Subject: Shielded RJ45 plug for fitting on site

Hello,

Our installers connect cameras, wireless access points and door controllers in offices and shops. Ready-made leads are the wrong length, and crimping a shielded plug on a ladder goes wrong too often. We need a shielded RJ45 plug that one person can fit to round twisted-pair cable on site. It must need no crimping tool, only cutters, a small screwdriver and cable ties.

It must carry 10 Gigabit Ethernet (category 6A) and power over Ethernet of 30 W at up to 57 V. Each contact carries 1 A at 50 °C. Insulation must withstand 1000 V DC.

The cable is 5 to 9 mm across and its insulated wires are 0.85 to 1.6 mm. The copper is solid AWG 24 to 22 or stranded AWG 27 to 22, so 0.42 to 0.76 mm.

It plugs into any IEC 60603-7 jack:
- Plug face 11.68 x 6.60 mm. Eight contacts at 1.02 mm pitch, set back 0.45 to 0.7 mm from the contact side.
- Latch shoulder 5.89 mm behind the stop face; latch 6.1 mm wide up to there, then 3.25 mm through the jack's catch, whose slot is 4.06 mm wide.
- The catch starts 8.4 mm above the contact side and is 2.4 mm long.
- Nothing more than 2.34 mm ahead of the stop face.

Closed, the plug may be 55 mm long, 16 mm wide and 16 mm high, so that neighbouring ports stay usable. It should weigh under 20 g.

A thumb press of 15 N at most must release it. It must survive a 75 N tug on the cable and 750 matings, and must not snag when drawn through a ceiling. Installers must be able to reopen it a few times to correct a wiring mistake. It is used indoors from -40 to +80 °C and needs no sealing.

We expect to buy 300,000 a year. This is a mid-priced product: cost matters, but a failed link costs us more.

Regards

**Design reasoning**

Sizes are in mm. Positions run back from the nose's tip (y) and up from the contact side (z).

**What the brief comes down to**

The front is fixed by the jack. The free choices are where the wires meet metal, how a hand makes eight joints, and how the shield closes round cables that differ by 4 mm. Three loads matter: the push that seats the wires, the 75 N tug, and the thumb on the latch.

**Getting from fat wires to a 1.02 pitch**

1. **The wires are joined behind the nose.** Eight 1.6 wires side by side need 12.8, and the nose is 11.68 wide. Stacking them in two layers would fit, but driving blades into them there is what a crimping tool does. So a circuit board runs back from eight blades to eight insulation-displacement forks.

2. **The forks stand in two rows of four at 2.4 pitch.** A single row would span 7 x 2.4 = 16.8 between its outer wires, over the 16 limit. The rows are 5.0 apart. The front forks are 6.7 tall and the rear ones 4.1, so they meet wires at two levels. Each pair stays side by side: 3, 6, 8, 7 in front and 1, 2, 5, 4 behind.

3. **The forks are turned 30 degrees.** Set square, forks 2.3 wide at 2.4 pitch would be 0.1 apart. Turned, their faces are 2.4 x sin 30° - 0.35 = 0.85 apart.

4. **The fork slot is 0.35.** That is narrower than the thinnest copper, 0.42. Bevels 0.4 deep cut the insulation.

5. **A loose wire manager holds the wires.** Four go through bores of 1.7 and four press into open channels with lips 0.8 apart. The installer trims the ends, turns the manager over and presses it into the fork housing, where a barb holds it.

**Taking the push**

6. **Three cast anvils carry the board.** They stand at y = 20.2, 25.2 and 30.2, with the fork rows midway between them at 22.7 and 27.7. The board spans only 4 in the clear, and the force goes into metal.

7. **Forks and blades are pressed into the board.** Their split tails are 0.86 wide and 0.35 thick, so 0.93 across the corners, in 0.8 plated holes. No contact needs soldering.

**A shield that opens**

8. **Body and cover are die-cast zinc, nickel plated.** A folded sheet shell would be lighter, but the anvils and the ribbed cable cradle would need further pieces. A solid zinc block of 14 x 13 x 45 would weigh about 54 g, so the castings are shells with walls mostly under 1.

9. **The cover is hinged.** A loose lid gets dropped from a ladder. It turns on the pin that also carries the latch, and opens 72 degrees from shut. Two rear skirts spring over catches with an overlap of 0.28. They are thinned to 0.7 or less and slit free of the rear wall so that they can bend. A notch under each takes a screwdriver.

10. **A sprung earthing plate reaches the cable screen.** A fixed saddle bored for 9 would leave 4 of slack on a 5 cable. Two fingers stand about 4.4 apart, so even the thinnest cable spreads them once its screen is folded back over the jacket. The plate is stainless spring strip, 0.2 thick, staked under the cover.

11. **A cable tie takes the pull.** It binds the plate's tail and wings, the cable and a ribbed cradle on the body. Hooks on both keep it from slipping off.

**A latch with no free end**

12. **The latch is an acetal strip held at both ends.** A free-ended tongue can catch on whatever it is drawn past. Here the rear ears turn on the pin, and runners at the front slide in grooves under a bridge on the nose. The arch flattens under the thumb.

13. **The shoulder is placed from the stop face.** That face is at y = 0.7, so the shoulder is at 0.7 + 5.89 = 6.59. It rises to z = 9.2, which is 0.8 behind the jack's catch. The bridge stands 2.1 ahead of the stop face.

14. **Overload stops.** A fin under the thumb boss lands on the nose after 1.0. Under a pull, the latch's front plate meets the bridge after 0.6 and shares the load with the pin.

**How 300,000 a year are made**

- Body and cover: hot-chamber die casting. The nose is open underneath, so one core forms it and the bridge's grooves. Slides form windows and pivot holes.
- Latch: moulded in its arched shape, gated away from the neck.
- Carrier and manager: flame-retardant polycarbonate. The manager's mould has a slide with four core pins.
- Fork housing: flame-retardant nylon, because its side walls are only 0.6 to 0.7 thick and nylon fills them more easily than polycarbonate.
- Blades and forks: progressive stamping from 0.35 phosphor bronze; gold on the blades, tin on the forks.
- Earthing plate: progressive stamping and forming.
- Label: die-cut polyester film.
- Pivot pin: cut from 2.0 stainless wire, with a knurl that grips one lug.
- Board: four layers, etched, drilled and through-plated.

**Order of assembly**

1. Lay the carrier under the board and press the eight blades through it.
2. Tilt this insert into the nose from below and swing it up until four barbs snap.
3. Solder the board's screen to the front anvil through its plated hole, by laser, before the housing covers it.
4. Slide the latch's runners into the bridge and lay its ears beside the lugs.
5. Snap in the fork housing, then press the forks through its slots into the board.
6. Stake the earthing plate to the cover, set the cover on and press in the pin.
7. Test continuity and insulation. Stick the label on the manager and pack it loose beside the plug, with the cover ajar.

**Check against the brief**

- Jack interface: met. Nose 11.68 x 6.60; blades at 1.02 pitch, 0.55 deep (0.45 to 0.7 allowed); shoulder 5.89 behind the stop face; latch 6.1, then 3.25 wide, with a 0.3 fillet behind each shoulder that clears the catch's 4.06 slot; bridge 2.1 ahead (limit 2.34).
- Size closed: met. 45.9 long over bridge and tail hook, 14.0 wide, 13.6 high over the cable bulge, against 55 x 16 x 16.
- Mass under 20 g: estimated at 14 g, to be weighed.
- Cable 5 to 9: met for room, with a 9.2 mouth; the fingers' contact with the screen is to be tested. The thickest cables will set the fingers a little.
- Wires and copper: to be tested. The 1.6 wires are squeezed in channels of 1.5. Solid copper sets the tines slightly, so a used plug should get the same or thicker wire again.
- No crimping tool: not shown yet. The manager is pressed in by hand, and the force for eight thick wires is to be tested.
- Category 6A: to be tested. Crosstalk depends on the board's copper, which will be trimmed on first samples.
- 1 A at 50 °C and 30 W at 57 V: to be tested. At an estimated 45 milliohms a path, the loss is 8 x 1² x 0.045 = 0.36 W.
- 1000 V DC: to be tested. Fork tails end 0.75 above the zinc floor.
- Release under 15 N: estimated at 7 N, to be tested.
- 75 N tug: missed at 80 °C by estimate; at room temperature to be tested, with little margin in the latch; the tie's grip on the jacket is unproven too. The neck sees 75 / 2.2 mm² = 34 MPa in plain tension, and bending adds to it. Beside the lug slots I estimate 52 MPa against a short-time yield of about 65 at room temperature. At 80 °C acetal yields at roughly 35, so both the 0.8 wide strips there and the neck need more section before tooling. Unheated, the latch may take a short tug, but not a hanging load of that size.
- No snagging: to be tested. Both ends of the latch are captive, but its shoulders still stand out at the sides.
- Reopening: to be tested. The skirts are estimated to reach yield in one corner of their root, so the cover suits a few openings, not many. How much of the 0.28 overlap those few leave must be worked out; if too little, the skirts need a thinner root.
- 750 matings: to be tested.
- -40 to +80 °C: missed for the tug at 80 °C, as above; otherwise to be tested.
- Indoors, unsealed: met.
- Mid price: not costed.

design.py (build123d, millimetres) builds the pieces and their assembly, and ends with product, the parts list, where each made piece names the folder of its shop programs. Its other words: bodies: what moves as one, the first standing still; joins: how the copies of a body hold; joints: a tree, each at 0 in the pose drawn; after: joints that move first; holds_by: the pair that keeps a setting, or hand, or load; stops: copies that meet at the end of a range; followers: pushed along until they touch; order: each copy with the way it comes from, and how far; show: about six seconds of the product at work; set: formed after fitting; beside: lies by the product; part_of: the larger machine; limbs: a latch, tab or flap that bends as part of its piece; yearly: how many are made in a year; spec: the ratings, loads, sizes and flows of such a product; turn: leaves its place by turning; tools: tool points with their payload.

FILE: design.py
"""Field-terminable shielded RJ45 plug. In the plug's pieces y runs back from the nose's tip and z up from the contact side."""
from math import cos, radians, sin, tan

from build123d import *


WALL, SKIN, EDGE, CORNER, PLAY, BARB, DRAFT = 0.85, 1.1, 0.3, 0.4, 0.1, 0.4, 1.0  # WALL in zinc, SKIN in plastic

# RJ45 plug face, IEC 60603-7; the latch's shoulder lies LATCH_REACH behind the stop face, the body's stepped-back front beside the bridge.
# The jack's catch begins at JACK_Z and is JACK_LIP long, and CREEPAGE is the least path over insulation from live metal to the shield
NOSE_W, NOSE_H, KEY_W, NECK_W, LATCH_REACH, SHOULDER_Z, JACK_Z, JACK_LIP = 11.68, 6.6, 6.1, 3.25, 5.89, 9.2, 8.4, 2.4
PITCH, CONTACT_Z, GROOVE_W, GROOVE_L, CREEPAGE = 1.02, 0.55, 0.56, 5.9, 1.4
MOUTH_L, MOUTH_H, GROOVE_H = 0.5, 1.8, 0.9  # the grooves are shallow behind their mouths, as taller ribs would not fill

# Body
WIDTH, NOSE_L, STEP_BACK, STEP_UP = 14.0, 14.1, 0.7, 4.5
BRIDGE_Y, BRIDGE_Z, BAR_Y, BAR_T = (-1.4, 1.6), 8.0, 0.1, 0.6
PIVOT_Y, PIVOT_Z, PIVOT_D, PIVOT_HOLE, PIVOT_L, PIVOT_CHAMFER = 16.6, 9.3, 2.0, 2.05, 13.9, 0.15
KNURL_D = 2.15  # over the crests
LUG_X, LUG_R, DECK_Z = (3.7, 5.0), 2.5, 7.7
RAMP_Y, RIM_Z, TRAY_Y, REAR_Y, REAR_W = (27.4, 30.4), 7.6, 36.2, 40.1, 12.55
BARB_Y, SILL_Z, WINDOW_L, WINDOW_TOP = (6.8, 16.9), 1.85, 2.7, 3.0  # windows for the carrier
LEG_Y, LEG_WINDOW = 25.1, 1.8  # window for the fork housing
BADGE_AT, BADGE = (33.2, 4.8), 2.8
CATCH_Y, CATCH_L, CATCH_X, CATCH_Z, PRY = 38.3, 1.4, 6.67, (1.8, 2.1, 3.2), (2.5, 1.0)
BORE_W, ROOF_Z, ANVIL_Y, ANVIL_T = 10.1, 5.6, (20.2, 25.2, 30.2), 1.0
CABLE_R, CRADLE_W, CRADLE_Z, TAIL_Y, GRIP_Y, GATE = 4.6, 5.0, 1.8, 43.7, (40.4, 42.0), (4.9, 4.4)

# Cover, drawn shut; it stands AJAR on its catches and opens OPEN further
AJAR, OPEN = 7.0, 65.0
TOP_Z, CEILING_Z, BROW_Y, NOTCH_Y, NOTCH_X = 12.5, 11.6, 19.0, 20.0, 4.8
EAR_R, SKIRT_Y, SKIRT_Z, SKIRT_R, SKIRT_WINDOW = 2.6, 36.4, 0.3, 1.0, (2.0, 1.6)
PANEL_Y, PANEL = 28.1, (11.2, 8.3)
BULGE_R, BULGE_Z, BULGE_TILT, BULGE_L, BLEND = 5.5, 8.0, 8.5, 9.0, 1.0
POST_X, POST_Y, POST_D, HEAD_D, HEAD_H = 3.0, 32.2, 1.5, 2.2, 0.35
SKIRT_X, THIN_Y, SLIT = 6.3, 31.0, 0.65  # the flanks are thinner from THIN_Y on, so that the skirts spring

# Latch
SHOULDER_Y = STEP_BACK + LATCH_REACH
PAD_W, PAD_Y, PAD_Z, PAD_T, SLOT_X, SLOT_Y, PLATE_Y = 11.8, (11.2, 17.2), 11.8, 0.9, 3.4, 14.0, 2.2
THUMB_Y, THUMB_Z, RIB_Y, RIB = 12.4, 13.0, 15.0, (5.0, 0.9)
FLARE = (2.1, SHOULDER_Y + JACK_LIP)  # from the jack's face on the neck widens to this half width, which evens out its strain; a straight taper
TIP_Y, RUNNER_W, RUNNER_Y, RUNNER_Z, STOP_T, STOP_Z = -0.2, 4.6, 1.0, 7.25, 1.2, 7.6
# The shoulder has the standard's place, and a plain ramp that the jack's lip rides over
LATCH_TOP = [(TIP_Y, RUNNER_Z), (STEP_BACK, RUNNER_Z + PLAY), (1.5, 7.7, 1), (5.0, 8.6, CORNER), (5.7, SHOULDER_Z, CORNER),
             (SHOULDER_Y, SHOULDER_Z), (8.1, 9.5, 2), (12.5, PAD_Z, 6), (PAD_Y[1], PAD_Z)]
LATCH_UNDER = [(TIP_Y, NOSE_H), (STEP_BACK, NOSE_H), (6.1, 8.1, 4), (8.3, 8.85, 3), (12.4, PAD_Z - PAD_T, 4), (PAD_Y[1], PAD_Z - PAD_T)]

# Carrier, blades and circuit board
CARRIER_W, CARRIER_L, LIP_Z, LIP_T = 10.0, 19.2, 4.2, 0.6
COMB_L, FENCE_POST, ARM_GAP, ARM_ROOT, SNAP_Y, SNAP_L, WEDGE = 6.4, 5.0, 1.0, (12.0, 13.2), (7.5, 17.6), 1.2, 10
STRIP_T, BLADE_Y, BLADE_L, STAGGER = 0.35, 3.1, 4.7, 0.55
BOARD_W, WAIST_W, BOARD_EAR, BOARD_Y, BOARD_Z, BOARD_T = 8.9, 7.7, 0.7, (1.15, 30.7), 2.1, 1.6
PIN_HOLE, SCREEN_HOLE, SCREEN_AT = 0.8, 1.0, (3.4, 20.0)  # the board's screen is soldered to the front anvil through a plated hole
# Eye-of-the-needle tail of every contact, as half widths from the board's face on
TAIL, EYE = [(0.35, 0), (0.43, 0.6), (0.43, 1.0), (0.35, 1.6), (0.15, 2.1)], [(0.07, 0.05), (0.15, 0.6), (0.15, 1.0), (0.07, 1.55)]
BOARD_TOP = BOARD_Z + BOARD_T

# Wire manager, drawn on its back, and its label
MANAGER_W, MANAGER_L, MANAGER_H, STEP_Y, STEP_Z, FENCE_Z = 10.6, 9.5, 6.2, 4.7, 3.7, 5.5
WIRE_PITCH, BORE_D, BORE_Z, CHANNEL_D, CHANNEL_Z, LIP_GAP = 2.4, (1.7, 1.85), 2.3, 1.5, 4.75, 0.8
FRONT_POST, REAR_POST, ROW_Y, SLANT, FORK_SLOT = 0.7, 1.1, (2.0, 7.0), 30, (2.5, 0.65)
SLOT_FLOOR, DETENT = (0.9, 3.5), (0.8, 1.2)
LABEL_W, LABEL_L, LABEL_T = 9.3, 40.3, 0.1  # drawn flat
BESIDE = (17.0, 4.6)

# Fork housing and forks
HOUSING_W, HOUSING_Y, HOUSING_Z, HOUSING_LOW = 12.0, (19.3, 34.9), 10.9, 8.0
SEAT_Y, SEAT_Z, KEEPER, STUB = 20.7, CEILING_Z - PLAY, 0.6, 0.5  # the manager's front and back in use, and room for its cut wire ends
LEG_GAP, LEG_ROOT, LEG_BARB, LEG_HOOK_Z = 2.9, 6.5, 0.45, WINDOW_TOP - PLAY
FORK_W, FORK_DEPTH, FORK_LEAD, FORK_GUIDE = 2.3, (3.6, 3.0), 0.4, (2.4, 0.45)
FORK_GAP = 0.35  # narrower than all copper from stranded AWG 27 to solid AWG 22, however the wire kinks in the slanted fork
FORK_H = [SEAT_Z - floor - 2 * PLAY - BOARD_TOP for floor in SLOT_FLOOR]

# Earthing plate, drawn about its two holes; each flange is a list of bends with the flat after them.
# Two fingers on twisting arms pinch the screen of a cable 5 to 9 across as the cover shuts; the installer's tie binds wings, cable and cradle
EARTH_T, EARTH_R, TONGUE_W, TONGUE_L, WING_Y = 0.2, 0.8, 3.0, 10.9, (8.6, 10.8)
WING, HOOK, HOOK_R = [(-35, 2.05), (-40, 1.5)], [(75, 0.25)], 1.2  # a tighter hook would crack along the strip's grain
EARTH_BASE, EARTH_HOLE = (9.4, 3.2), POST_D + PLAY
TWIST_X, FINGER_X, FINGER_Y, FINGER = (2.0, 3.3), 3.7, (4.3, 6.2), [(-80, 0.3), (-38, 4.6), (60, 0.6)]

DECK_Y, INSIDE, POCKET = PIVOT_Y + LUG_R, WIDTH / 2 - WALL, MANAGER_W / 2  # the pocket's draft gives the manager its play
BLADE_X = [(n - 3.5) * PITCH for n in range(8)]  # pins 1 to 8
BLADE_PINS = [(x, BLADE_Y + STAGGER * (-1) ** n) for n, x in enumerate(BLADE_X)]
WIRE_X = [(n - 1.5) * WIRE_PITCH for n in range(4)]
FORK_ROWS = [[(x, SEAT_Y + y) for x in WIRE_X] for y in ROW_Y]  # pins 3, 6, 8, 7 and 1, 2, 5, 4
MOUTH = Plane((0, REAR_Y - PLAY, BULGE_Z), (1, 0, 0), (0, -cos(radians(BULGE_TILT)), -sin(radians(BULGE_TILT))))
PIVOT = (0, PIVOT_Y, PIVOT_Z)
COVER_PLACE = Pos(PIVOT) * Rot(AJAR, 0, 0) * Pos(PIVOT).inverse()
CUT = Mode.SUBTRACT


class Outline(BaseSketchObject):
    """A polygon; a third number rounds that corner."""

    def __init__(self, *corners, mode=Mode.ADD):
        face = Face(Wire.make_polygon([c[:2] for c in corners]))
        for u, v, r in (c for c in corners if len(c) == 3):
            face = face.fillet_2d(r, [face.vertices().sort_by_distance((u, v, 0))[0]])
        super().__init__(face, mode=mode)


class Span(Outline):
    """A rectangle between limits."""

    def __init__(self, u0, u1, v0, v1, mode=Mode.ADD):
        super().__init__((u0, v0), (u1, v0), (u1, v1), (u0, v1), mode=mode)


def symmetric(*half):
    return [*half, *[(-u, *rest) for u, *rest in half[::-1]]]


def both_sides(shape):
    return [shape, shape.mirror(Plane.YZ)]


def slab(width, *corners):
    """A side profile in (y, z), extruded to a width, with rounded edges."""
    with BuildPart() as part:
        with BuildSketch(Plane.YZ):
            Outline(*corners)
        extrude(amount=width / 2, both=True)
        fillet(part.faces().filter_by(Axis.X).edges(), EDGE)
    return part.part


def make_body():
    with BuildPart() as body:
        # nose, tray, narrow rear and bridge
        add(slab(NOSE_W, (0, 0, 0.8), (DECK_Y, 0), (DECK_Y, NOSE_H), (STEP_BACK, NOSE_H, CORNER), (STEP_BACK, STEP_UP), (0, STEP_UP, CORNER)))
        add(slab(WIDTH, (NOSE_L, 0, CORNER), (TRAY_Y, 0, CORNER), (TRAY_Y, RIM_Z, SKIRT_R), (RAMP_Y[1], RIM_Z, 2), (RAMP_Y[0], NOSE_H, 2), (NOSE_L, NOSE_H, CORNER)))
        add(slab(REAR_W, (TRAY_Y - 2, 0), (REAR_Y, 0, CORNER), (REAR_Y, CRADLE_Z + 0.5), (REAR_Y - PLAY, RIM_Z, CORNER), (TRAY_Y - 2, RIM_Z)))
        add(slab(KEY_W, (BRIDGE_Y[0], STEP_UP, CORNER), (BRIDGE_Y[1], STEP_UP), (BRIDGE_Y[1], BRIDGE_Z), (BRIDGE_Y[0], BRIDGE_Z, CORNER)))
        # deck and hinge lugs
        with BuildSketch(Plane.YZ):
            Span(NOSE_L, DECK_Y + PLAY, NOSE_H, PIVOT_Z)
            with Locations((PIVOT_Y, PIVOT_Z)):
                Circle(LUG_R)
        extrude(amount=LUG_X[1], both=True)
        with BuildSketch(Plane.XY.offset(DECK_Z)):
            Span(-LUG_X[0], LUG_X[0], NOSE_L - 1, DECK_Y + 1)
        extrude(amount=2 * LUG_R, taper=-DRAFT, mode=CUT)
        # tray
        with BuildSketch(Plane.XY.offset(PIVOT_Z)):
            wide, narrow, shoulder = INSIDE + PLAY / 2, REAR_W / 2 - WALL, HOUSING_Y[1] + 2 * PLAY
            Outline(*symmetric((wide, DECK_Y), (wide, shoulder), (narrow, shoulder), (narrow, REAR_Y - 1)))
        tray = extrude(amount=WALL - PIVOT_Z, taper=DRAFT, mode=Mode.PRIVATE)
        add(tray.fillet(EDGE, tray.edges() - tray.edges().group_by(Axis.Z)[-1]), mode=CUT)
        # the nose is open underneath, where the die's core forms it and the bridge
        half = BORE_W / 2 + STEP_UP * tan(radians(DRAFT))
        for front, height in ((-1, STEP_UP), (STEP_BACK + BAR_T, ROOF_Z)):
            with BuildSketch():
                Span(-half, half, front, CARRIER_L + CORNER)
            extrude(amount=height, taper=DRAFT, mode=CUT)
        # notch for the latch's tongue, and a groove on each side of it for the tongue's runners
        notch, groove = NECK_W / 2 + PLAY, RUNNER_W / 2 + PLAY
        with BuildSketch(Plane.XY.offset(STEP_UP)):
            Outline(*symmetric((groove, BRIDGE_Y[0] + BAR_T), (groove, BRIDGE_Y[1]), (notch, BRIDGE_Y[1]), (notch, STEP_BACK)))
        extrude(amount=BRIDGE_Z - BAR_T - STEP_UP, mode=CUT)
        with BuildSketch(Plane.XY.offset(NOSE_H)):
            Span(-notch, notch, BAR_Y, BRIDGE_Y[1])
        extrude(amount=BRIDGE_Z - NOSE_H, mode=CUT)
        # the rear wall is open wide enough for the earthing plate's wings
        with BuildSketch(Plane.XZ.offset(-TRAY_Y)):
            Outline(*symmetric((CRADLE_W / 2, CRADLE_Z + 2), (*GATE, 0.6), (GATE[0], RIM_Z)))
        extrude(amount=TRAY_Y - REAR_Y, mode=CUT)
        # cable cradle, with a hook that keeps the tie on and ribs that grip the jacket
        with BuildSketch(Plane.YZ):
            Span(REAR_Y - 1.2, TAIL_Y, CRADLE_Z, CRADLE_Z + 2)
            Span(TAIL_Y - WALL, TAIL_Y, CRADLE_Z - 1, CRADLE_Z)
        extrude(amount=CRADLE_W / 2, both=True)
        with BuildSketch(Plane.XZ.offset(-TRAY_Y)):
            with Locations((0, RIM_Z)):
                Circle(CABLE_R)
        extrude(amount=TRAY_Y - TAIL_Y, mode=CUT)
        with BuildSketch(*[Plane.XZ.offset(-y) for y in GRIP_Y]):
            with Locations((0, RIM_Z)):
                Circle(CABLE_R + EDGE)
        extrude(amount=-1, mode=CUT)
        # ramped catches for the cover, and a notch under each for a screwdriver
        with BuildSketch(Plane.XZ.offset(-CATCH_Y)):
            Outline((REAR_W / 2, CATCH_Z[0]), (CATCH_X, CATCH_Z[0]), (CATCH_X, CATCH_Z[1]), (REAR_W / 2, CATCH_Z[2]))
            mirror(about=Plane.YZ)
        extrude(amount=CATCH_L / 2, both=True)
        with BuildSketch(Plane.XZ.offset(-CATCH_Y)):
            Span(REAR_W / 2 - EDGE, REAR_W / 2, 0, PRY[1])
            mirror(about=Plane.YZ)
        extrude(amount=PRY[0] / 2, both=True, mode=CUT)
        # pivot holes, snap windows and the category panel
        with BuildSketch(Plane.YZ):
            with Locations((PIVOT_Y, PIVOT_Z)):
                Circle(PIVOT_HOLE / 2)
            for y in BARB_Y:
                Span(y - WINDOW_L / 2, y + WINDOW_L / 2, SILL_Z, WINDOW_TOP)
            Span(LEG_Y - LEG_WINDOW / 2, LEG_Y + LEG_WINDOW / 2, WINDOW_TOP - LEG_WINDOW, WINDOW_TOP)
        extrude(amount=WIDTH / 2, both=True, mode=CUT)
        with BuildSketch(Plane.YZ.offset(WIDTH / 2)):
            with Locations(BADGE_AT):
                RectangleRounded(BADGE, BADGE, CORNER)
        extrude(amount=-0.15, mode=CUT)
        # three anvils under the board, clear of its pads and of the housing's springing legs, take the force of fitting the forks and of terminating
        with BuildSketch(Plane.XY.offset(BOARD_Z)):
            with Locations(*[(0, y) for y in ANVIL_Y]):
                RectangleRounded(BOARD_W, ANVIL_T, CORNER)
        extrude(amount=WALL - BOARD_Z, taper=-2 * DRAFT)
    return body.part


def make_cover(staked=True):
    low, high = PIVOT_Z - EAR_R, PIVOT_Z + EAR_R
    with BuildPart() as cover:
        with BuildSketch(Plane.YZ):
            Outline((PIVOT_Y, low), (RAMP_Y[0], low, 2), (RAMP_Y[1] - 2 * PLAY, RIM_Z, 2), (SKIRT_Y, RIM_Z, SKIRT_R), (SKIRT_Y + PLAY, SKIRT_Z, CORNER),
                    (REAR_Y - 2 * PLAY, SKIRT_Z, CORNER), (REAR_Y, RIM_Z), (REAR_Y - PLAY, TOP_Z, CORNER), (NOTCH_Y + CORNER, TOP_Z, 4),
                    (BROW_Y - EDGE, high, 1), (PIVOT_Y, high))
            with Locations((PIVOT_Y, PIVOT_Z)):
                Circle(EAR_R)
        extrude(amount=WIDTH / 2, both=True)
        fillet(cover.faces().filter_by(Axis.X).edges(), EDGE)
        # bulge over the cable
        with BuildSketch(MOUTH):
            Circle(BULGE_R)
        bulge = extrude(amount=BULGE_L, both=True, mode=Mode.PRIVATE)
        add(bulge.split(Plane.XY.offset(CEILING_Z)).split(Plane.XZ.offset(PLAY - REAR_Y)))
        fillet(cover.edges().sort_by_distance((0, REAR_Y - BULGE_L * 0.8, TOP_Z))[0], BLEND)
        # hollow, open in front and under the rear wall's arch; slits free the skirts from that wall, so that they spring over the catches
        with BuildSketch(Plane.XY.offset(CEILING_Z)):
            Outline(*symmetric((INSIDE, 0), (INSIDE, THIN_Y - 1), (SKIRT_X, THIN_Y), (SKIRT_X, REAR_Y - 1)))
        extrude(amount=-CEILING_Z, taper=-DRAFT / 2, mode=CUT)
        with BuildSketch(Plane.XZ.offset(-TRAY_Y)):
            foot = SKIRT_X + CEILING_Z * tan(radians(DRAFT / 2))
            Outline(*symmetric((SKIRT_X - SLIT - PLAY / 2, RIM_Z), (SKIRT_X - SLIT, CEILING_Z), (SKIRT_X, CEILING_Z), (foot, 0)))
        extrude(amount=TRAY_Y - TAIL_Y, mode=CUT)
        with BuildSketch(MOUTH):
            Circle(CABLE_R)
            Span(-CABLE_R, CABLE_R, -2, 0)
        extrude(amount=BULGE_L, both=True, mode=CUT)
        # brow, between two notches that clear the latch's ears
        with BuildSketch(Plane.XY.offset(CEILING_Z)):
            Span(-INSIDE, INSIDE, 0, NOTCH_Y)
            Span(-NOTCH_X, NOTCH_X, BROW_Y, NOTCH_Y, mode=CUT)
        extrude(amount=1, mode=CUT)
        with BuildSketch(Plane.YZ):
            Outline((BROW_Y, CEILING_Z), (BROW_Y, CEILING_Z - EDGE), (SEAT_Y - PLAY, CEILING_Z))
        extrude(amount=NOTCH_X, both=True)
        # pivot holes, catch windows and the name panel
        with BuildSketch(Plane.YZ):
            with Locations((PIVOT_Y, PIVOT_Z)):
                Circle(PIVOT_D / 2 + PLAY)
            with Locations((CATCH_Y, CATCH_Z[0] - 2 * PLAY)):
                Rectangle(*SKIRT_WINDOW, align=(Align.CENTER, Align.MIN))
        extrude(amount=WIDTH / 2, both=True, mode=CUT)
        with BuildSketch(Plane.XY.offset(TOP_Z)):
            with Locations((0, PANEL_Y)):
                RectangleRounded(*PANEL, 1.2)
        extrude(amount=-0.2, taper=20, mode=CUT)
        # posts, staked over the earthing plate
        down = (Align.CENTER, Align.CENTER, Align.MAX)
        with Locations((POST_X, POST_Y, CEILING_Z), (-POST_X, POST_Y, CEILING_Z)):
            Cylinder(POST_D / 2, EARTH_T + (0 if staked else HEAD_H * (HEAD_D / POST_D) ** 2), align=down)
            if staked:
                with Locations((0, 0, -EARTH_T)):
                    Cylinder(HEAD_D / 2, HEAD_H, align=down)
    return cover.part


def make_pivot_pin():
    with BuildPart() as pin:
        Cylinder(PIVOT_D / 2, PIVOT_L)
        chamfer(pin.edges().filter_by(GeomType.CIRCLE), PIVOT_CHAMFER)
        # the plain shank slips through both lugs, and a knurl bites in one; drawn smooth
        with Locations((0, 0, sum(LUG_X) / 2)):
            Cylinder(KNURL_D / 2, LUG_X[1] - LUG_X[0])
    return pin.part


def make_latch():
    tongue, ear = NECK_W / 2 - PLAY, LUG_X[1] + PLAY
    with BuildPart() as latch:
        with BuildSketch(Plane.YZ):
            Outline(*LATCH_TOP, *LATCH_UNDER[::-1])
        extrude(amount=PAD_W / 2, both=True)
        # tongue, shouldered plate that bears on the bridge under a pull, neck, and the pad with its slots for the lugs
        with BuildSketch():
            Outline(*symmetric((tongue, TIP_Y), (tongue, PLATE_Y), (KEY_W / 2, PLATE_Y), (KEY_W / 2, SHOULDER_Y), (NECK_W / 2, SHOULDER_Y, EDGE),
                               (NECK_W / 2, FLARE[1]), (FLARE[0], PAD_Y[0], 1.0), (PAD_W / 2, PAD_Y[0], 1.2), (PAD_W / 2, PIVOT_Y), (ear, PIVOT_Y), (ear, SLOT_Y, CORNER),
                               (SLOT_X, SLOT_Y, CORNER), (SLOT_X, PAD_Y[1], CORNER)))
        extrude(amount=THUMB_Z, mode=Mode.INTERSECT)
        # runners keep the tongue in the bridge's grooves, and slide forward as the arch flattens
        with BuildSketch(Plane.YZ):
            Outline(*LATCH_UNDER[:2], (RUNNER_Y, NOSE_H + PLAY), (RUNNER_Y, RUNNER_Z), LATCH_TOP[0])
        extrude(amount=RUNNER_W / 2, both=True)
        # ears on the pivot pin, which keeps the shoulder in its place
        with BuildSketch(Plane.YZ.offset(ear)):
            with Locations((PIVOT_Y, PIVOT_Z)):
                rear = LUG_R - EDGE
                Outline((-LUG_R, LUG_R), (-LUG_R - 1, LUG_R - 0.8), (-LUG_R, 0.8, 1), (-LUG_R, PLAY - LUG_R, 1.4), (rear, PLAY - LUG_R, 2), (rear, LUG_R, 2))
                Circle((PIVOT_D + PLAY) / 2, mode=CUT)
        add(both_sides(extrude(amount=PAD_W / 2 - ear, mode=Mode.PRIVATE)))
        # a fin under the thumb lands on the nose and spares the neck a hard press
        with BuildSketch(Plane.YZ):
            Outline((THUMB_Y - PLAY, PAD_Z - PAD_T / 2), (THUMB_Y, STOP_Z, 0.2), (THUMB_Y + PAD_T, STOP_Z, 0.2), (SLOT_Y - EDGE, PAD_Z - PAD_T / 2))
        extrude(amount=STOP_T / 2, both=True)
        # thumb boss and grip rib
        with BuildSketch(Plane.XY.offset(PAD_Z - 0.8)):
            Outline(*symmetric((2.2, PAD_Y[0] + 0.2, CORNER), (SLOT_X, SLOT_Y - 0.3, CORNER)))
        with BuildSketch(Plane.XY.offset(THUMB_Z)):
            Outline(*symmetric((2.0, THUMB_Y - 0.4, EDGE), (2.3, THUMB_Y + 0.4, EDGE)))
        loft()
        fillet(latch.faces().sort_by(Axis.Z)[-1].edges(), 0.2)
        with BuildSketch(Plane.XY.offset(PAD_Z)):
            with Locations((0, RIB_Y)):
                SlotOverall(*RIB)
        extrude(amount=RIB[1] / 2)
        fillet(latch.faces(Select.LAST).sort_by(Axis.Z)[-1].edges(), EDGE)
    return latch.part

def make_carrier():
    half, arm = CARRIER_W / 2, CARRIER_W / 2 - SKIN
    with BuildPart() as carrier:
        with BuildSketch(Plane.YZ):
            Outline((0, 0, 0.6), (CARRIER_L, 0), (CARRIER_L, BOARD_Z), (SKIN, BOARD_Z), (SKIN, BOARD_TOP), (LIP_T, LIP_Z), (0, LIP_Z, EDGE))
        extrude(amount=half, both=True)
        # comb: a groove for each blade, deep at the front where the jack's wires rise, and a hole for its stem
        for x in BLADE_X:
            with BuildSketch(Plane.YZ.offset(x)):
                Span(0, GROOVE_L, 0, GROOVE_H)
                Span(0, MOUTH_L, 0, MOUTH_H)
            extrude(amount=GROOVE_W / 2, both=True, mode=CUT)
        with BuildSketch():
            with Locations(*BLADE_PINS):
                Rectangle(STRIP_T + PLAY / 2, 2 * TAIL[1][0] + PLAY / 2)
        extrude(amount=BOARD_Z, mode=CUT)
        # two fences part the blades' pads from the zinc, and four posts bear on the nose's roof and set the blades' height
        with BuildSketch(Plane.XY.offset(BOARD_Z)):
            Span(arm, half, LIP_T, COMB_L)
            mirror(about=Plane.YZ)
            Outline(*board_outline(PLAY / 2), mode=CUT)
        extrude(amount=LIP_Z - BOARD_Z)
        with BuildSketch(Plane.XY.offset(BOARD_Z)):
            Span(arm, half, FENCE_POST, COMB_L)
            Span(arm, half, *ARM_ROOT)
            mirror(about=Plane.YZ)
        extrude(amount=ROOF_Z - BOARD_Z, taper=DRAFT / 2)
        # four snap arms; each barb's sloping underside wedges on its window's sill and lifts the carrier against the roof
        with BuildSketch():
            tip, inner = SNAP_Y[0] - SNAP_L / 2, arm - ARM_GAP
            Outline((half, COMB_L), (half, tip), (arm, tip), (arm, ARM_ROOT[0], CORNER), (inner, ARM_ROOT[0], CORNER), (inner, COMB_L, CORNER))
            Outline((inner, ARM_ROOT[1], CORNER), (arm, ARM_ROOT[1], CORNER), (arm, CARRIER_L), (inner, CARRIER_L))
            mirror(about=Plane.YZ)
        extrude(amount=BOARD_Z, mode=CUT)
        with BuildSketch(*[Plane.XZ.offset(-y) for y in SNAP_Y]):
            root, crest = [(x, SILL_Z + (x - half - PLAY) * tan(radians(WEDGE))) for x in (half, half + BARB)]
            Outline((arm + EDGE, root[1]), root, crest, (crest[0], BOARD_Z), (half, WINDOW_TOP - EDGE), (arm + EDGE, WINDOW_TOP - EDGE))
            mirror(about=Plane.YZ)
        extrude(amount=SNAP_L / 2, both=True)
    return carrier.part


def blade_outlines():
    """A contact bar on an off-centre stem, and the eye of its tail. Every other blade is turned round, so that the stems don't face each other."""
    end, bar = BLADE_L / 2, GROOVE_H - CONTACT_Z
    tail, eye = [[(STAGGER + u, BOARD_Z - CONTACT_Z + v) for u, v in symmetric(*half)] for half in (TAIL, EYE)]
    stem = TAIL[1][0]
    return [(-end, bar), (-end, 0, EDGE), (end, 0, EDGE), (end, bar), (STAGGER + stem, bar), *tail, (STAGGER - stem, bar)], eye


def fork_outlines(row):
    """Tail, shoulders and two tines whose bevels cut the insulation, and the tail's eye."""
    height, gap = FORK_H[row], FORK_GAP / 2
    tail, eye = [[(u, -v) for u, v in half[::-1]] for half in (TAIL, EYE)]
    tine = [(FORK_W / 2, 0, 0.2), (FORK_W / 2, height, 0.2), (gap + FORK_LEAD, height), (gap, height - FORK_LEAD), (gap, height - FORK_DEPTH[row], 0.15)]
    return symmetric(*tail, *tine), symmetric(*eye)


def contact(outline, eye):
    with BuildPart() as part:
        with BuildSketch():
            Outline(*outline)
            Outline(*eye, mode=CUT)
        extrude(amount=STRIP_T / 2, both=True)
    return part.part


def make_blade():
    return contact(*blade_outlines())


def make_tall_fork():
    return contact(*fork_outlines(0))


def make_short_fork():
    return contact(*fork_outlines(1))


def board_outline(play=0):
    """Narrow in the nose, where it leaves room for the carrier's fences, posts and barbs, with an ear round each outer blade's pad."""
    wide, waist = BOARD_W / 2 + play, WAIST_W / 2 + play
    step, ear, rear = wide - waist, BOARD_EAR / 2 + play / 2, SNAP_Y[1] + SNAP_L
    left, right = [[(waist, BOARD_Y[0]), (waist, y - ear - step), (wide, y - ear), (wide, y + ear), (waist, y + ear + step),
                    (waist, rear), (wide, rear + step), (wide, BOARD_Y[1])] for _, y in (BLADE_PINS[0], BLADE_PINS[-1])]
    return [*right, *[(-x, y) for x, y in left[::-1]]]


def make_board():
    with BuildPart() as board:
        with BuildSketch():
            Outline(*board_outline())
            with Locations(*BLADE_PINS, *FORK_ROWS[0], *FORK_ROWS[1]):
                Circle(PIN_HOLE / 2, mode=CUT)
            with Locations(SCREEN_AT):
                Circle(SCREEN_HOLE / 2, mode=CUT)
        extrude(amount=BOARD_T)
    return board.part


def make_housing():
    half, lean = HOUSING_W / 2, tan(radians(DRAFT / 2))
    floor, shelf = SEAT_Z - MANAGER_H, SEAT_Z - STEP_Z
    front, step, back = SEAT_Y - PLAY, SEAT_Y + STEP_Y - STUB, SEAT_Y + MANAGER_L + PLAY
    with BuildPart() as housing:
        with BuildSketch(Plane.XY.offset(BOARD_TOP)):
            Span(-half, half, *HOUSING_Y)
        extrude(amount=HOUSING_Z - BOARD_TOP, taper=DRAFT / 2)
        # pocket for the manager, with two keepers behind it that line it up with the forks, and lower walls beside the fanned wires
        with BuildSketch(Plane.XY.offset(floor)):
            Outline(*symmetric((POCKET, front), (POCKET, back), (POCKET - KEEPER, back), (POCKET - KEEPER, REAR_Y)))
        extrude(amount=MANAGER_H, taper=-DRAFT / 2, mode=CUT)
        with BuildSketch(Plane.XY.offset(floor)):
            Span(KEEPER - POCKET, POCKET - KEEPER, back + SKIN, REAR_Y)
        extrude(amount=BOARD_TOP - floor, mode=CUT)
        with BuildSketch(Plane.YZ):
            Outline((back, HOUSING_Z), (back + 1.5, HOUSING_LOW), (REAR_Y, HOUSING_LOW), (REAR_Y, HOUSING_Z))
        extrude(amount=half, both=True, mode=CUT)
        # hollow shelf that steadies the tall forks, and a close slot that guides each fork into the board and sets its slant
        with BuildSketch(Plane.XY.offset(floor)):
            Span(-POCKET - PLAY, POCKET + PLAY, front - PLAY, step)
        extrude(amount=shelf - floor)
        with BuildSketch(Plane.XY.offset(BOARD_TOP)):
            Span(-POCKET, POCKET, front, step - SKIN)
        extrude(amount=shelf - SKIN - BOARD_TOP, taper=DRAFT, mode=CUT)
        with BuildSketch(Plane.XY.offset(BOARD_TOP)):
            with Locations(*FORK_ROWS[0], *FORK_ROWS[1]):
                Rectangle(*FORK_GUIDE, rotation=SLANT)
        extrude(amount=shelf - BOARD_TOP, mode=CUT)
        # grooves in the front wall
        with BuildSketch(Plane.XY.offset(HOUSING_Z)):
            with Locations(*[(x, HOUSING_Y[0]) for x in WIRE_X]):
                Rectangle(WIRE_PITCH / 2, 0.4)
            # and inside it, for the cut wire ends
            with Locations(*[(x, SEAT_Y) for x in WIRE_X]):
                Rectangle(WIRE_PITCH - DETENT[0], 2 * STUB)
        extrude(amount=HOUSING_LOW - HOUSING_Z, mode=CUT)
        # a barb snaps into the manager's notch when the wires are home; the mould reaches it through a window in the shelf
        with BuildSketch(Plane.XY.offset(BOARD_TOP)):
            Span(-DETENT[0] / 2, DETENT[0] / 2, front, front + DETENT[0])
        extrude(amount=shelf - BOARD_TOP, mode=CUT)
        with BuildSketch(Plane.YZ):
            ledge = SEAT_Z - DETENT[1] + PLAY / 2
            Outline((front - PLAY, ledge), (front + BARB, ledge), (front + BARB, ledge + PLAY), (front - PLAY, HOUSING_Z))
        extrude(amount=DETENT[0] / 2, both=True)
        # two snap legs, slit free of the walls
        with BuildSketch(Plane.XY.offset(BOARD_TOP)):
            Span(POCKET - BARB, half, LEG_Y - LEG_GAP / 2, LEG_Y + LEG_GAP / 2)
            mirror(about=Plane.YZ)
        extrude(amount=LEG_ROOT - BOARD_TOP, mode=CUT)
        with BuildSketch(Plane.XZ.offset(-LEG_Y)):
            tip, inner, outer = WINDOW_TOP - LEG_WINDOW + PLAY, POCKET + (LEG_ROOT - floor) * lean, half - (LEG_ROOT - BOARD_TOP) * lean
            Outline((inner, LEG_ROOT), (inner + PLAY / 2, tip), (half - PLAY, tip), (half + LEG_BARB, LEG_HOOK_Z - EDGE), (half + LEG_BARB, LEG_HOOK_Z),
                    (half, LEG_HOOK_Z), (outer, LEG_ROOT))
            mirror(about=Plane.YZ)
        extrude(amount=LEG_WINDOW / 2 - PLAY, both=True)
    return housing.part


def make_manager():
    fence, top = (STEP_Y + FRONT_POST, MANAGER_L - REAR_POST), MANAGER_H - CHANNEL_Z
    channels = [(x, CHANNEL_Z) for x in WIRE_X]
    with BuildPart() as manager:
        with BuildSketch():
            with Locations((0, MANAGER_L / 2)):
                RectangleRounded(MANAGER_W, MANAGER_L, CORNER)
        extrude(amount=MANAGER_H, taper=DRAFT / 2)
        # low step, a gutter for the cut wire ends, and two rows of posts
        with BuildSketch(Plane.YZ):
            Span(0, STEP_Y, STEP_Z, MANAGER_H)
            Span(STEP_Y - 1, STEP_Y, STEP_Z - 2 * PLAY, STEP_Z)
            Span(*fence, FENCE_Z, MANAGER_H)
        extrude(amount=MANAGER_W / 2, both=True, mode=CUT)
        # four bores, wider where the wires go in
        with Locations(*[(x, MANAGER_L / 2, BORE_Z) for x in WIRE_X]):
            Cone(BORE_D[0] / 2, BORE_D[1] / 2, MANAGER_L, rotation=(-90, 0, 0), mode=CUT)
        # four open channels, with rounded lips at the posts that keep the wires
        with BuildSketch(Plane.XZ.offset(-fence[0])):
            with Locations(*channels):
                Circle(CHANNEL_D / 2)
        extrude(amount=fence[0] - MANAGER_L, mode=CUT)
        with BuildSketch(Plane.XZ.offset(-fence[0])):
            with Locations(*channels):
                Span(-CHANNEL_D / 2, CHANNEL_D / 2, 0, top)
        extrude(amount=fence[0] - fence[1], mode=CUT)
        with BuildSketch(Plane.XZ.offset(-STEP_Y)):
            with Locations(*channels):
                Outline(*symmetric((LIP_GAP / 2, PLAY - CHANNEL_D / 2, EDGE), (LIP_GAP / 2, top, CORNER), (1, top), (1, top + 1)))
        extrude(amount=STEP_Y - MANAGER_L, mode=CUT)
        # slanted slots for the forks
        for y, floor in zip(ROW_Y, SLOT_FLOOR):
            with BuildSketch(Plane.XY.offset(floor)):
                with Locations(*[(x, y) for x in WIRE_X]):
                    Rectangle(*FORK_SLOT, rotation=-SLANT)
            extrude(amount=MANAGER_H, mode=CUT)
        # notch for the housing's barb
        with BuildSketch():
            Rectangle(DETENT[0] + 3 * PLAY, 2 * STUB)
        extrude(amount=DETENT[1], mode=CUT)
    return manager.part


def make_label():
    with BuildPart() as label:
        with BuildSketch():
            Span(-LABEL_W / 2, LABEL_W / 2, 0, LABEL_L)
        extrude(amount=LABEL_T)
    return label.part


def flange(start, bends, radius=EARTH_R):
    """The section of one flange of the earthing plate, traced along the strip's middle."""
    with BuildSketch() as section:
        with BuildLine():
            at, way = (start, EARTH_T / 2), (1, 0)
            for angle, flat in bends:
                arc = JernArc(at, way, radius + EARTH_T / 2, angle)
                way = arc % 1
                at = Line(arc @ 1, arc @ 1 + way * flat) @ 1
        trace(line_width=EARTH_T)
    return section.sketch


def earth_outline(reach):
    """One side of the earthing plate's base, and its arm with the finger laid flat out to reach."""
    (x, y), (inner, outer), (front, rear) = [size / 2 for size in EARTH_BASE], TWIST_X, FINGER_Y
    return [(x, -y, 0.6), (x, y, 0.6), (outer, y, EDGE), (outer, front, EDGE), (reach, front), (reach, rear), (inner, rear, 0.6), (inner, y, 0.2), (TONGUE_W / 2, y, 0.2)]


def make_earthing_plate():
    wing, finger, hook = flange(TONGUE_W / 2, WING), flange(FINGER_X, FINGER), flange(TONGUE_L, HOOK, HOOK_R)
    with BuildPart() as plate:
        with BuildSketch():
            Outline(*symmetric(*earth_outline(FINGER_X), (TONGUE_W / 2, TONGUE_L)))
            with GridLocations(2 * POST_X, 0, 2, 1):
                Circle(EARTH_HOLE / 2, mode=CUT)
        extrude(amount=EARTH_T)
        # two fingers, two wings that lie on the cable, and a hook that keeps the tie on
        for section, (front, rear) in ((finger, FINGER_Y), (wing, WING_Y)):
            with BuildSketch(Plane.XZ.offset(-rear)):
                add(both_sides(section))
            extrude(amount=rear - front)
        with BuildSketch(Plane.YZ):
            add(hook)
        extrude(amount=TONGUE_W / 2, both=True)
    return plate.part


if __name__ == "__main__":
    blade, tall, short, upright = make_blade(), make_tall_fork(), make_short_fork(), Rot(90, 0, 0)
    assembly = Compound(children=[
        Location() * make_body(),  # Body-1
        COVER_PLACE * make_cover(),  # Cover-1
        COVER_PLACE * Pos(0, POST_Y, CEILING_Z - EARTH_T) * make_earthing_plate(),  # Earthing plate-1
        Pos(PIVOT) * Rot(0, 90, 0) * make_pivot_pin(),  # Pivot pin-1
        Location() * make_latch(),  # Latch-1
        Location() * make_carrier(),  # Contact carrier-1
        *[Pos(x, BLADE_Y, CONTACT_Z) * Rot(0, 0, 90 * (-1) ** n) * upright * blade for n, x in enumerate(BLADE_X)],  # Contact blade
        Pos(0, 0, BOARD_Z) * make_board(),  # Board-1
        *[Pos(x, y, BOARD_TOP) * Rot(0, 0, SLANT) * upright * tall for x, y in FORK_ROWS[0]],  # Tall fork contact
        *[Pos(x, y, BOARD_TOP) * Rot(0, 0, SLANT) * upright * short for x, y in FORK_ROWS[1]],  # Short fork contact
        Location() * make_housing(),  # Fork housing-1
        Pos(*BESIDE, LABEL_T) * Rot(0, 0, -90) * make_manager(),  # Wire manager-1
        Pos(BESIDE[0] + MANAGER_L / 2, BESIDE[1] - MANAGER_W / 2 + CORNER, 0) * make_label(),  # Label-1
    ])

BLADES = [f"Contact blade-{n}" for n in range(1, 9)]
FORKS = [f"{kind} fork contact-{n}" for kind in ("Tall", "Short") for n in range(1, 5)]
SKIRTS, SKIRT_ROOT = {"right skirt": 1, "left skirt": -1}, RIM_Z - EDGE
KNEE_Y, PRESSED, TILT = 7.0, {"latch": 11, "pad": 7.5}, 45
COVER_UP = [0, -sin(radians(AJAR)), cos(radians(AJAR))]
TILTED = [0, -cos(radians(TILT)), -sin(radians(TILT))]
product = {
    "name": "Field-terminable shielded RJ45 plug",
    "yearly": 300000,
    "pieces": {
        "Body": {"folder": "body", "material": "zinc", "finish": "nickel"},
        "Cover": {"folder": "cover", "material": "zinc", "finish": "nickel", "set": True},
        "Earthing plate": {"folder": "earthing_plate", "material": "stainless spring steel 301", "finish": "stainless steel"},
        "Pivot pin": {"folder": "pivot_pin", "material": "stainless steel 304", "finish": "stainless steel"},  # one pin through both lugs
        "Latch": {"folder": "latch", "material": "acetal (POM)", "finish": "black plastic"},
        "Contact carrier": {"folder": "carrier", "material": "PC V0", "finish": "#b9b93c translucent plastic"},
        "Contact blade": {"folder": "blade", "material": "phosphor bronze", "finish": "gold"},
        "Board": {"folder": "board", "material": "FR4", "finish": "blue"},
        "Tall fork contact": {"folder": "tall_fork", "material": "phosphor bronze", "finish": "tin"},
        "Short fork contact": {"folder": "short_fork", "material": "phosphor bronze", "finish": "tin"},
        "Fork housing": {"folder": "housing", "material": "PA6 V0", "finish": "black plastic"},  # polycarbonate would not fill its side walls
        "Wire manager": {"folder": "manager", "material": "PC V0", "finish": "#d8d2c8 plastic"},
        "Label": {"folder": "label", "material": "PET", "finish": "white plastic"},
    },
    "bodies": {"plug": ["Body-1"], "cover": ["Cover-1", "Earthing plate-1"]},
    "joins": [["Cover-1", "Earthing plate-1", "stake"], ["Pivot pin-1", "Body-1", "press"], ["Label-1", "Wire manager-1", "glue"],
              *[[copy, "Body-1", "snap"] for copy in ("Contact carrier-1", "Fork housing-1")],
              *[[copy, "Board-1", "press"] for copy in BLADES + FORKS], ["Board-1", "Body-1", "solder"]],
    # The catches hold the cover only when it is shut; open, it swings free
    "joints": [{"name": "cover", "type": "hinge", "on": "plug", "moves": "cover", "at": PIVOT, "axis": [1, 0, 0], "range": [-AJAR, OPEN], "holds_by": ["Cover-1", "Body-1"]}],
    "stops": [{"joint": "cover", "at": -AJAR, "between": ["Cover-1", "Body-1"]}, {"joint": "cover", "at": OPEN, "between": ["Cover-1", "Latch-1"]}],
    "limbs": [
        {"name": "pad", "of": "Latch-1", "box": [[-6, KNEE_Y, 7], [6, SLOT_Y, 14]], "at": [0, PIVOT_Y, PAD_Z - PAD_T / 2], "axis": [1, 0, 0], "range": [0, PRESSED["pad"]]},
        {"name": "latch", "of": "Latch-1", "box": [[-4, STEP_BACK, 6], [4, KNEE_Y, 11]], "at": [0, STEP_BACK, 7.05], "axis": [-1, 0, 0],
         "range": [0, PRESSED["latch"]], "after": {"pad": PRESSED["pad"]}},
        *[{"name": name, "of": "Cover-1", "box": [[s * WIDTH / 2 - 1, TRAY_Y, 0], [s * WIDTH / 2 + 1, TAIL_Y, SKIRT_ROOT]], "range": [0, 2.9],
           "at": (COVER_PLACE * Pos(s * SKIRT_X, CATCH_Y, SKIRT_ROOT)).position, "axis": [0, -s * COVER_UP[2], s * COVER_UP[1]]} for name, s in SKIRTS.items()]],
    "followers": [{"joint": name, "between": [name, "Body-1"], "toward": -1} for name in SKIRTS],
    "order": [
        {"group": "insert", "steps": [{"put": ["Board-1"]}, {"put": ["Contact carrier-1"], "from": [0, 0, -1], "travel": 6}, {"put": BLADES, "from": [0, 0, -1], "travel": 6}]},
        {"put": ["Body-1"]},
        {"put": ["@insert"], "turn": {"at": [0, CARRIER_L + CORNER, 0], "axis": [1, 0, 0], "angle": TILT}, "from": TILTED, "travel": 20},
        {"put": ["Latch-1"], "turn": {"at": [0, TIP_Y, NOSE_H], "axis": [1, 0, 0], "angle": 5}, "path": [[0, 2, 0], [0, 0, 10]]},
        {"put": ["Fork housing-1"], "from": [0, 0, 1], "travel": 12},
        {"put": FORKS, "from": [0, 0, 1], "travel": 12},
        {"group": "lid", "steps": [{"put": ["Earthing plate-1"]}, {"put": ["Cover-1"], "from": COVER_UP, "travel": 5}]},
        {"put": ["@lid"], "from": COVER_UP, "travel": 15},
        {"put": ["Pivot pin-1"], "from": [1, 0, 0], "travel": 15},
        {"put": ["Label-1"], "from": [0, 0, 1], "travel": 5},
        {"put": ["Wire manager-1"], "from": [0, 0, 1], "travel": 10},
    ],
    "show": [{"move": {"cover": OPEN}, "seconds": 1.5}, {"move": {"cover": 0}, "seconds": 1.3}, {"move": {"cover": -AJAR}, "seconds": 1},
             {"move": PRESSED, "seconds": 1.1}, {"move": {"latch": 0, "pad": 0}, "seconds": 1.1}],
    "beside": ["Wire manager-1", "Label-1"],
    "part_of": "network cable",
    "spec": {"mates": [["Body-1", "RJ45 plug"]], "swap": {"pull": [0, 1, 0], "grip": "Cover-1", "release": "latch", "tools": False},
             "volts": 57, "watts": 0.36, "ip": 20, "grams": 14,  # eight paths of 45 milliohms, each at 1 A
             "amps": {copy: 1 for copy in (BLADES[0], FORKS[0], FORKS[-1])},
             # The edge of the jack's catch pulls on the shoulders; the neck hangs on the pin, and the plate bears on the bridge
             "loads": [{"on": "Latch-1", "newtons": 75, "way": [0, -1, 0], "at": [0, SHOULDER_Y, JACK_Z]}]},
}
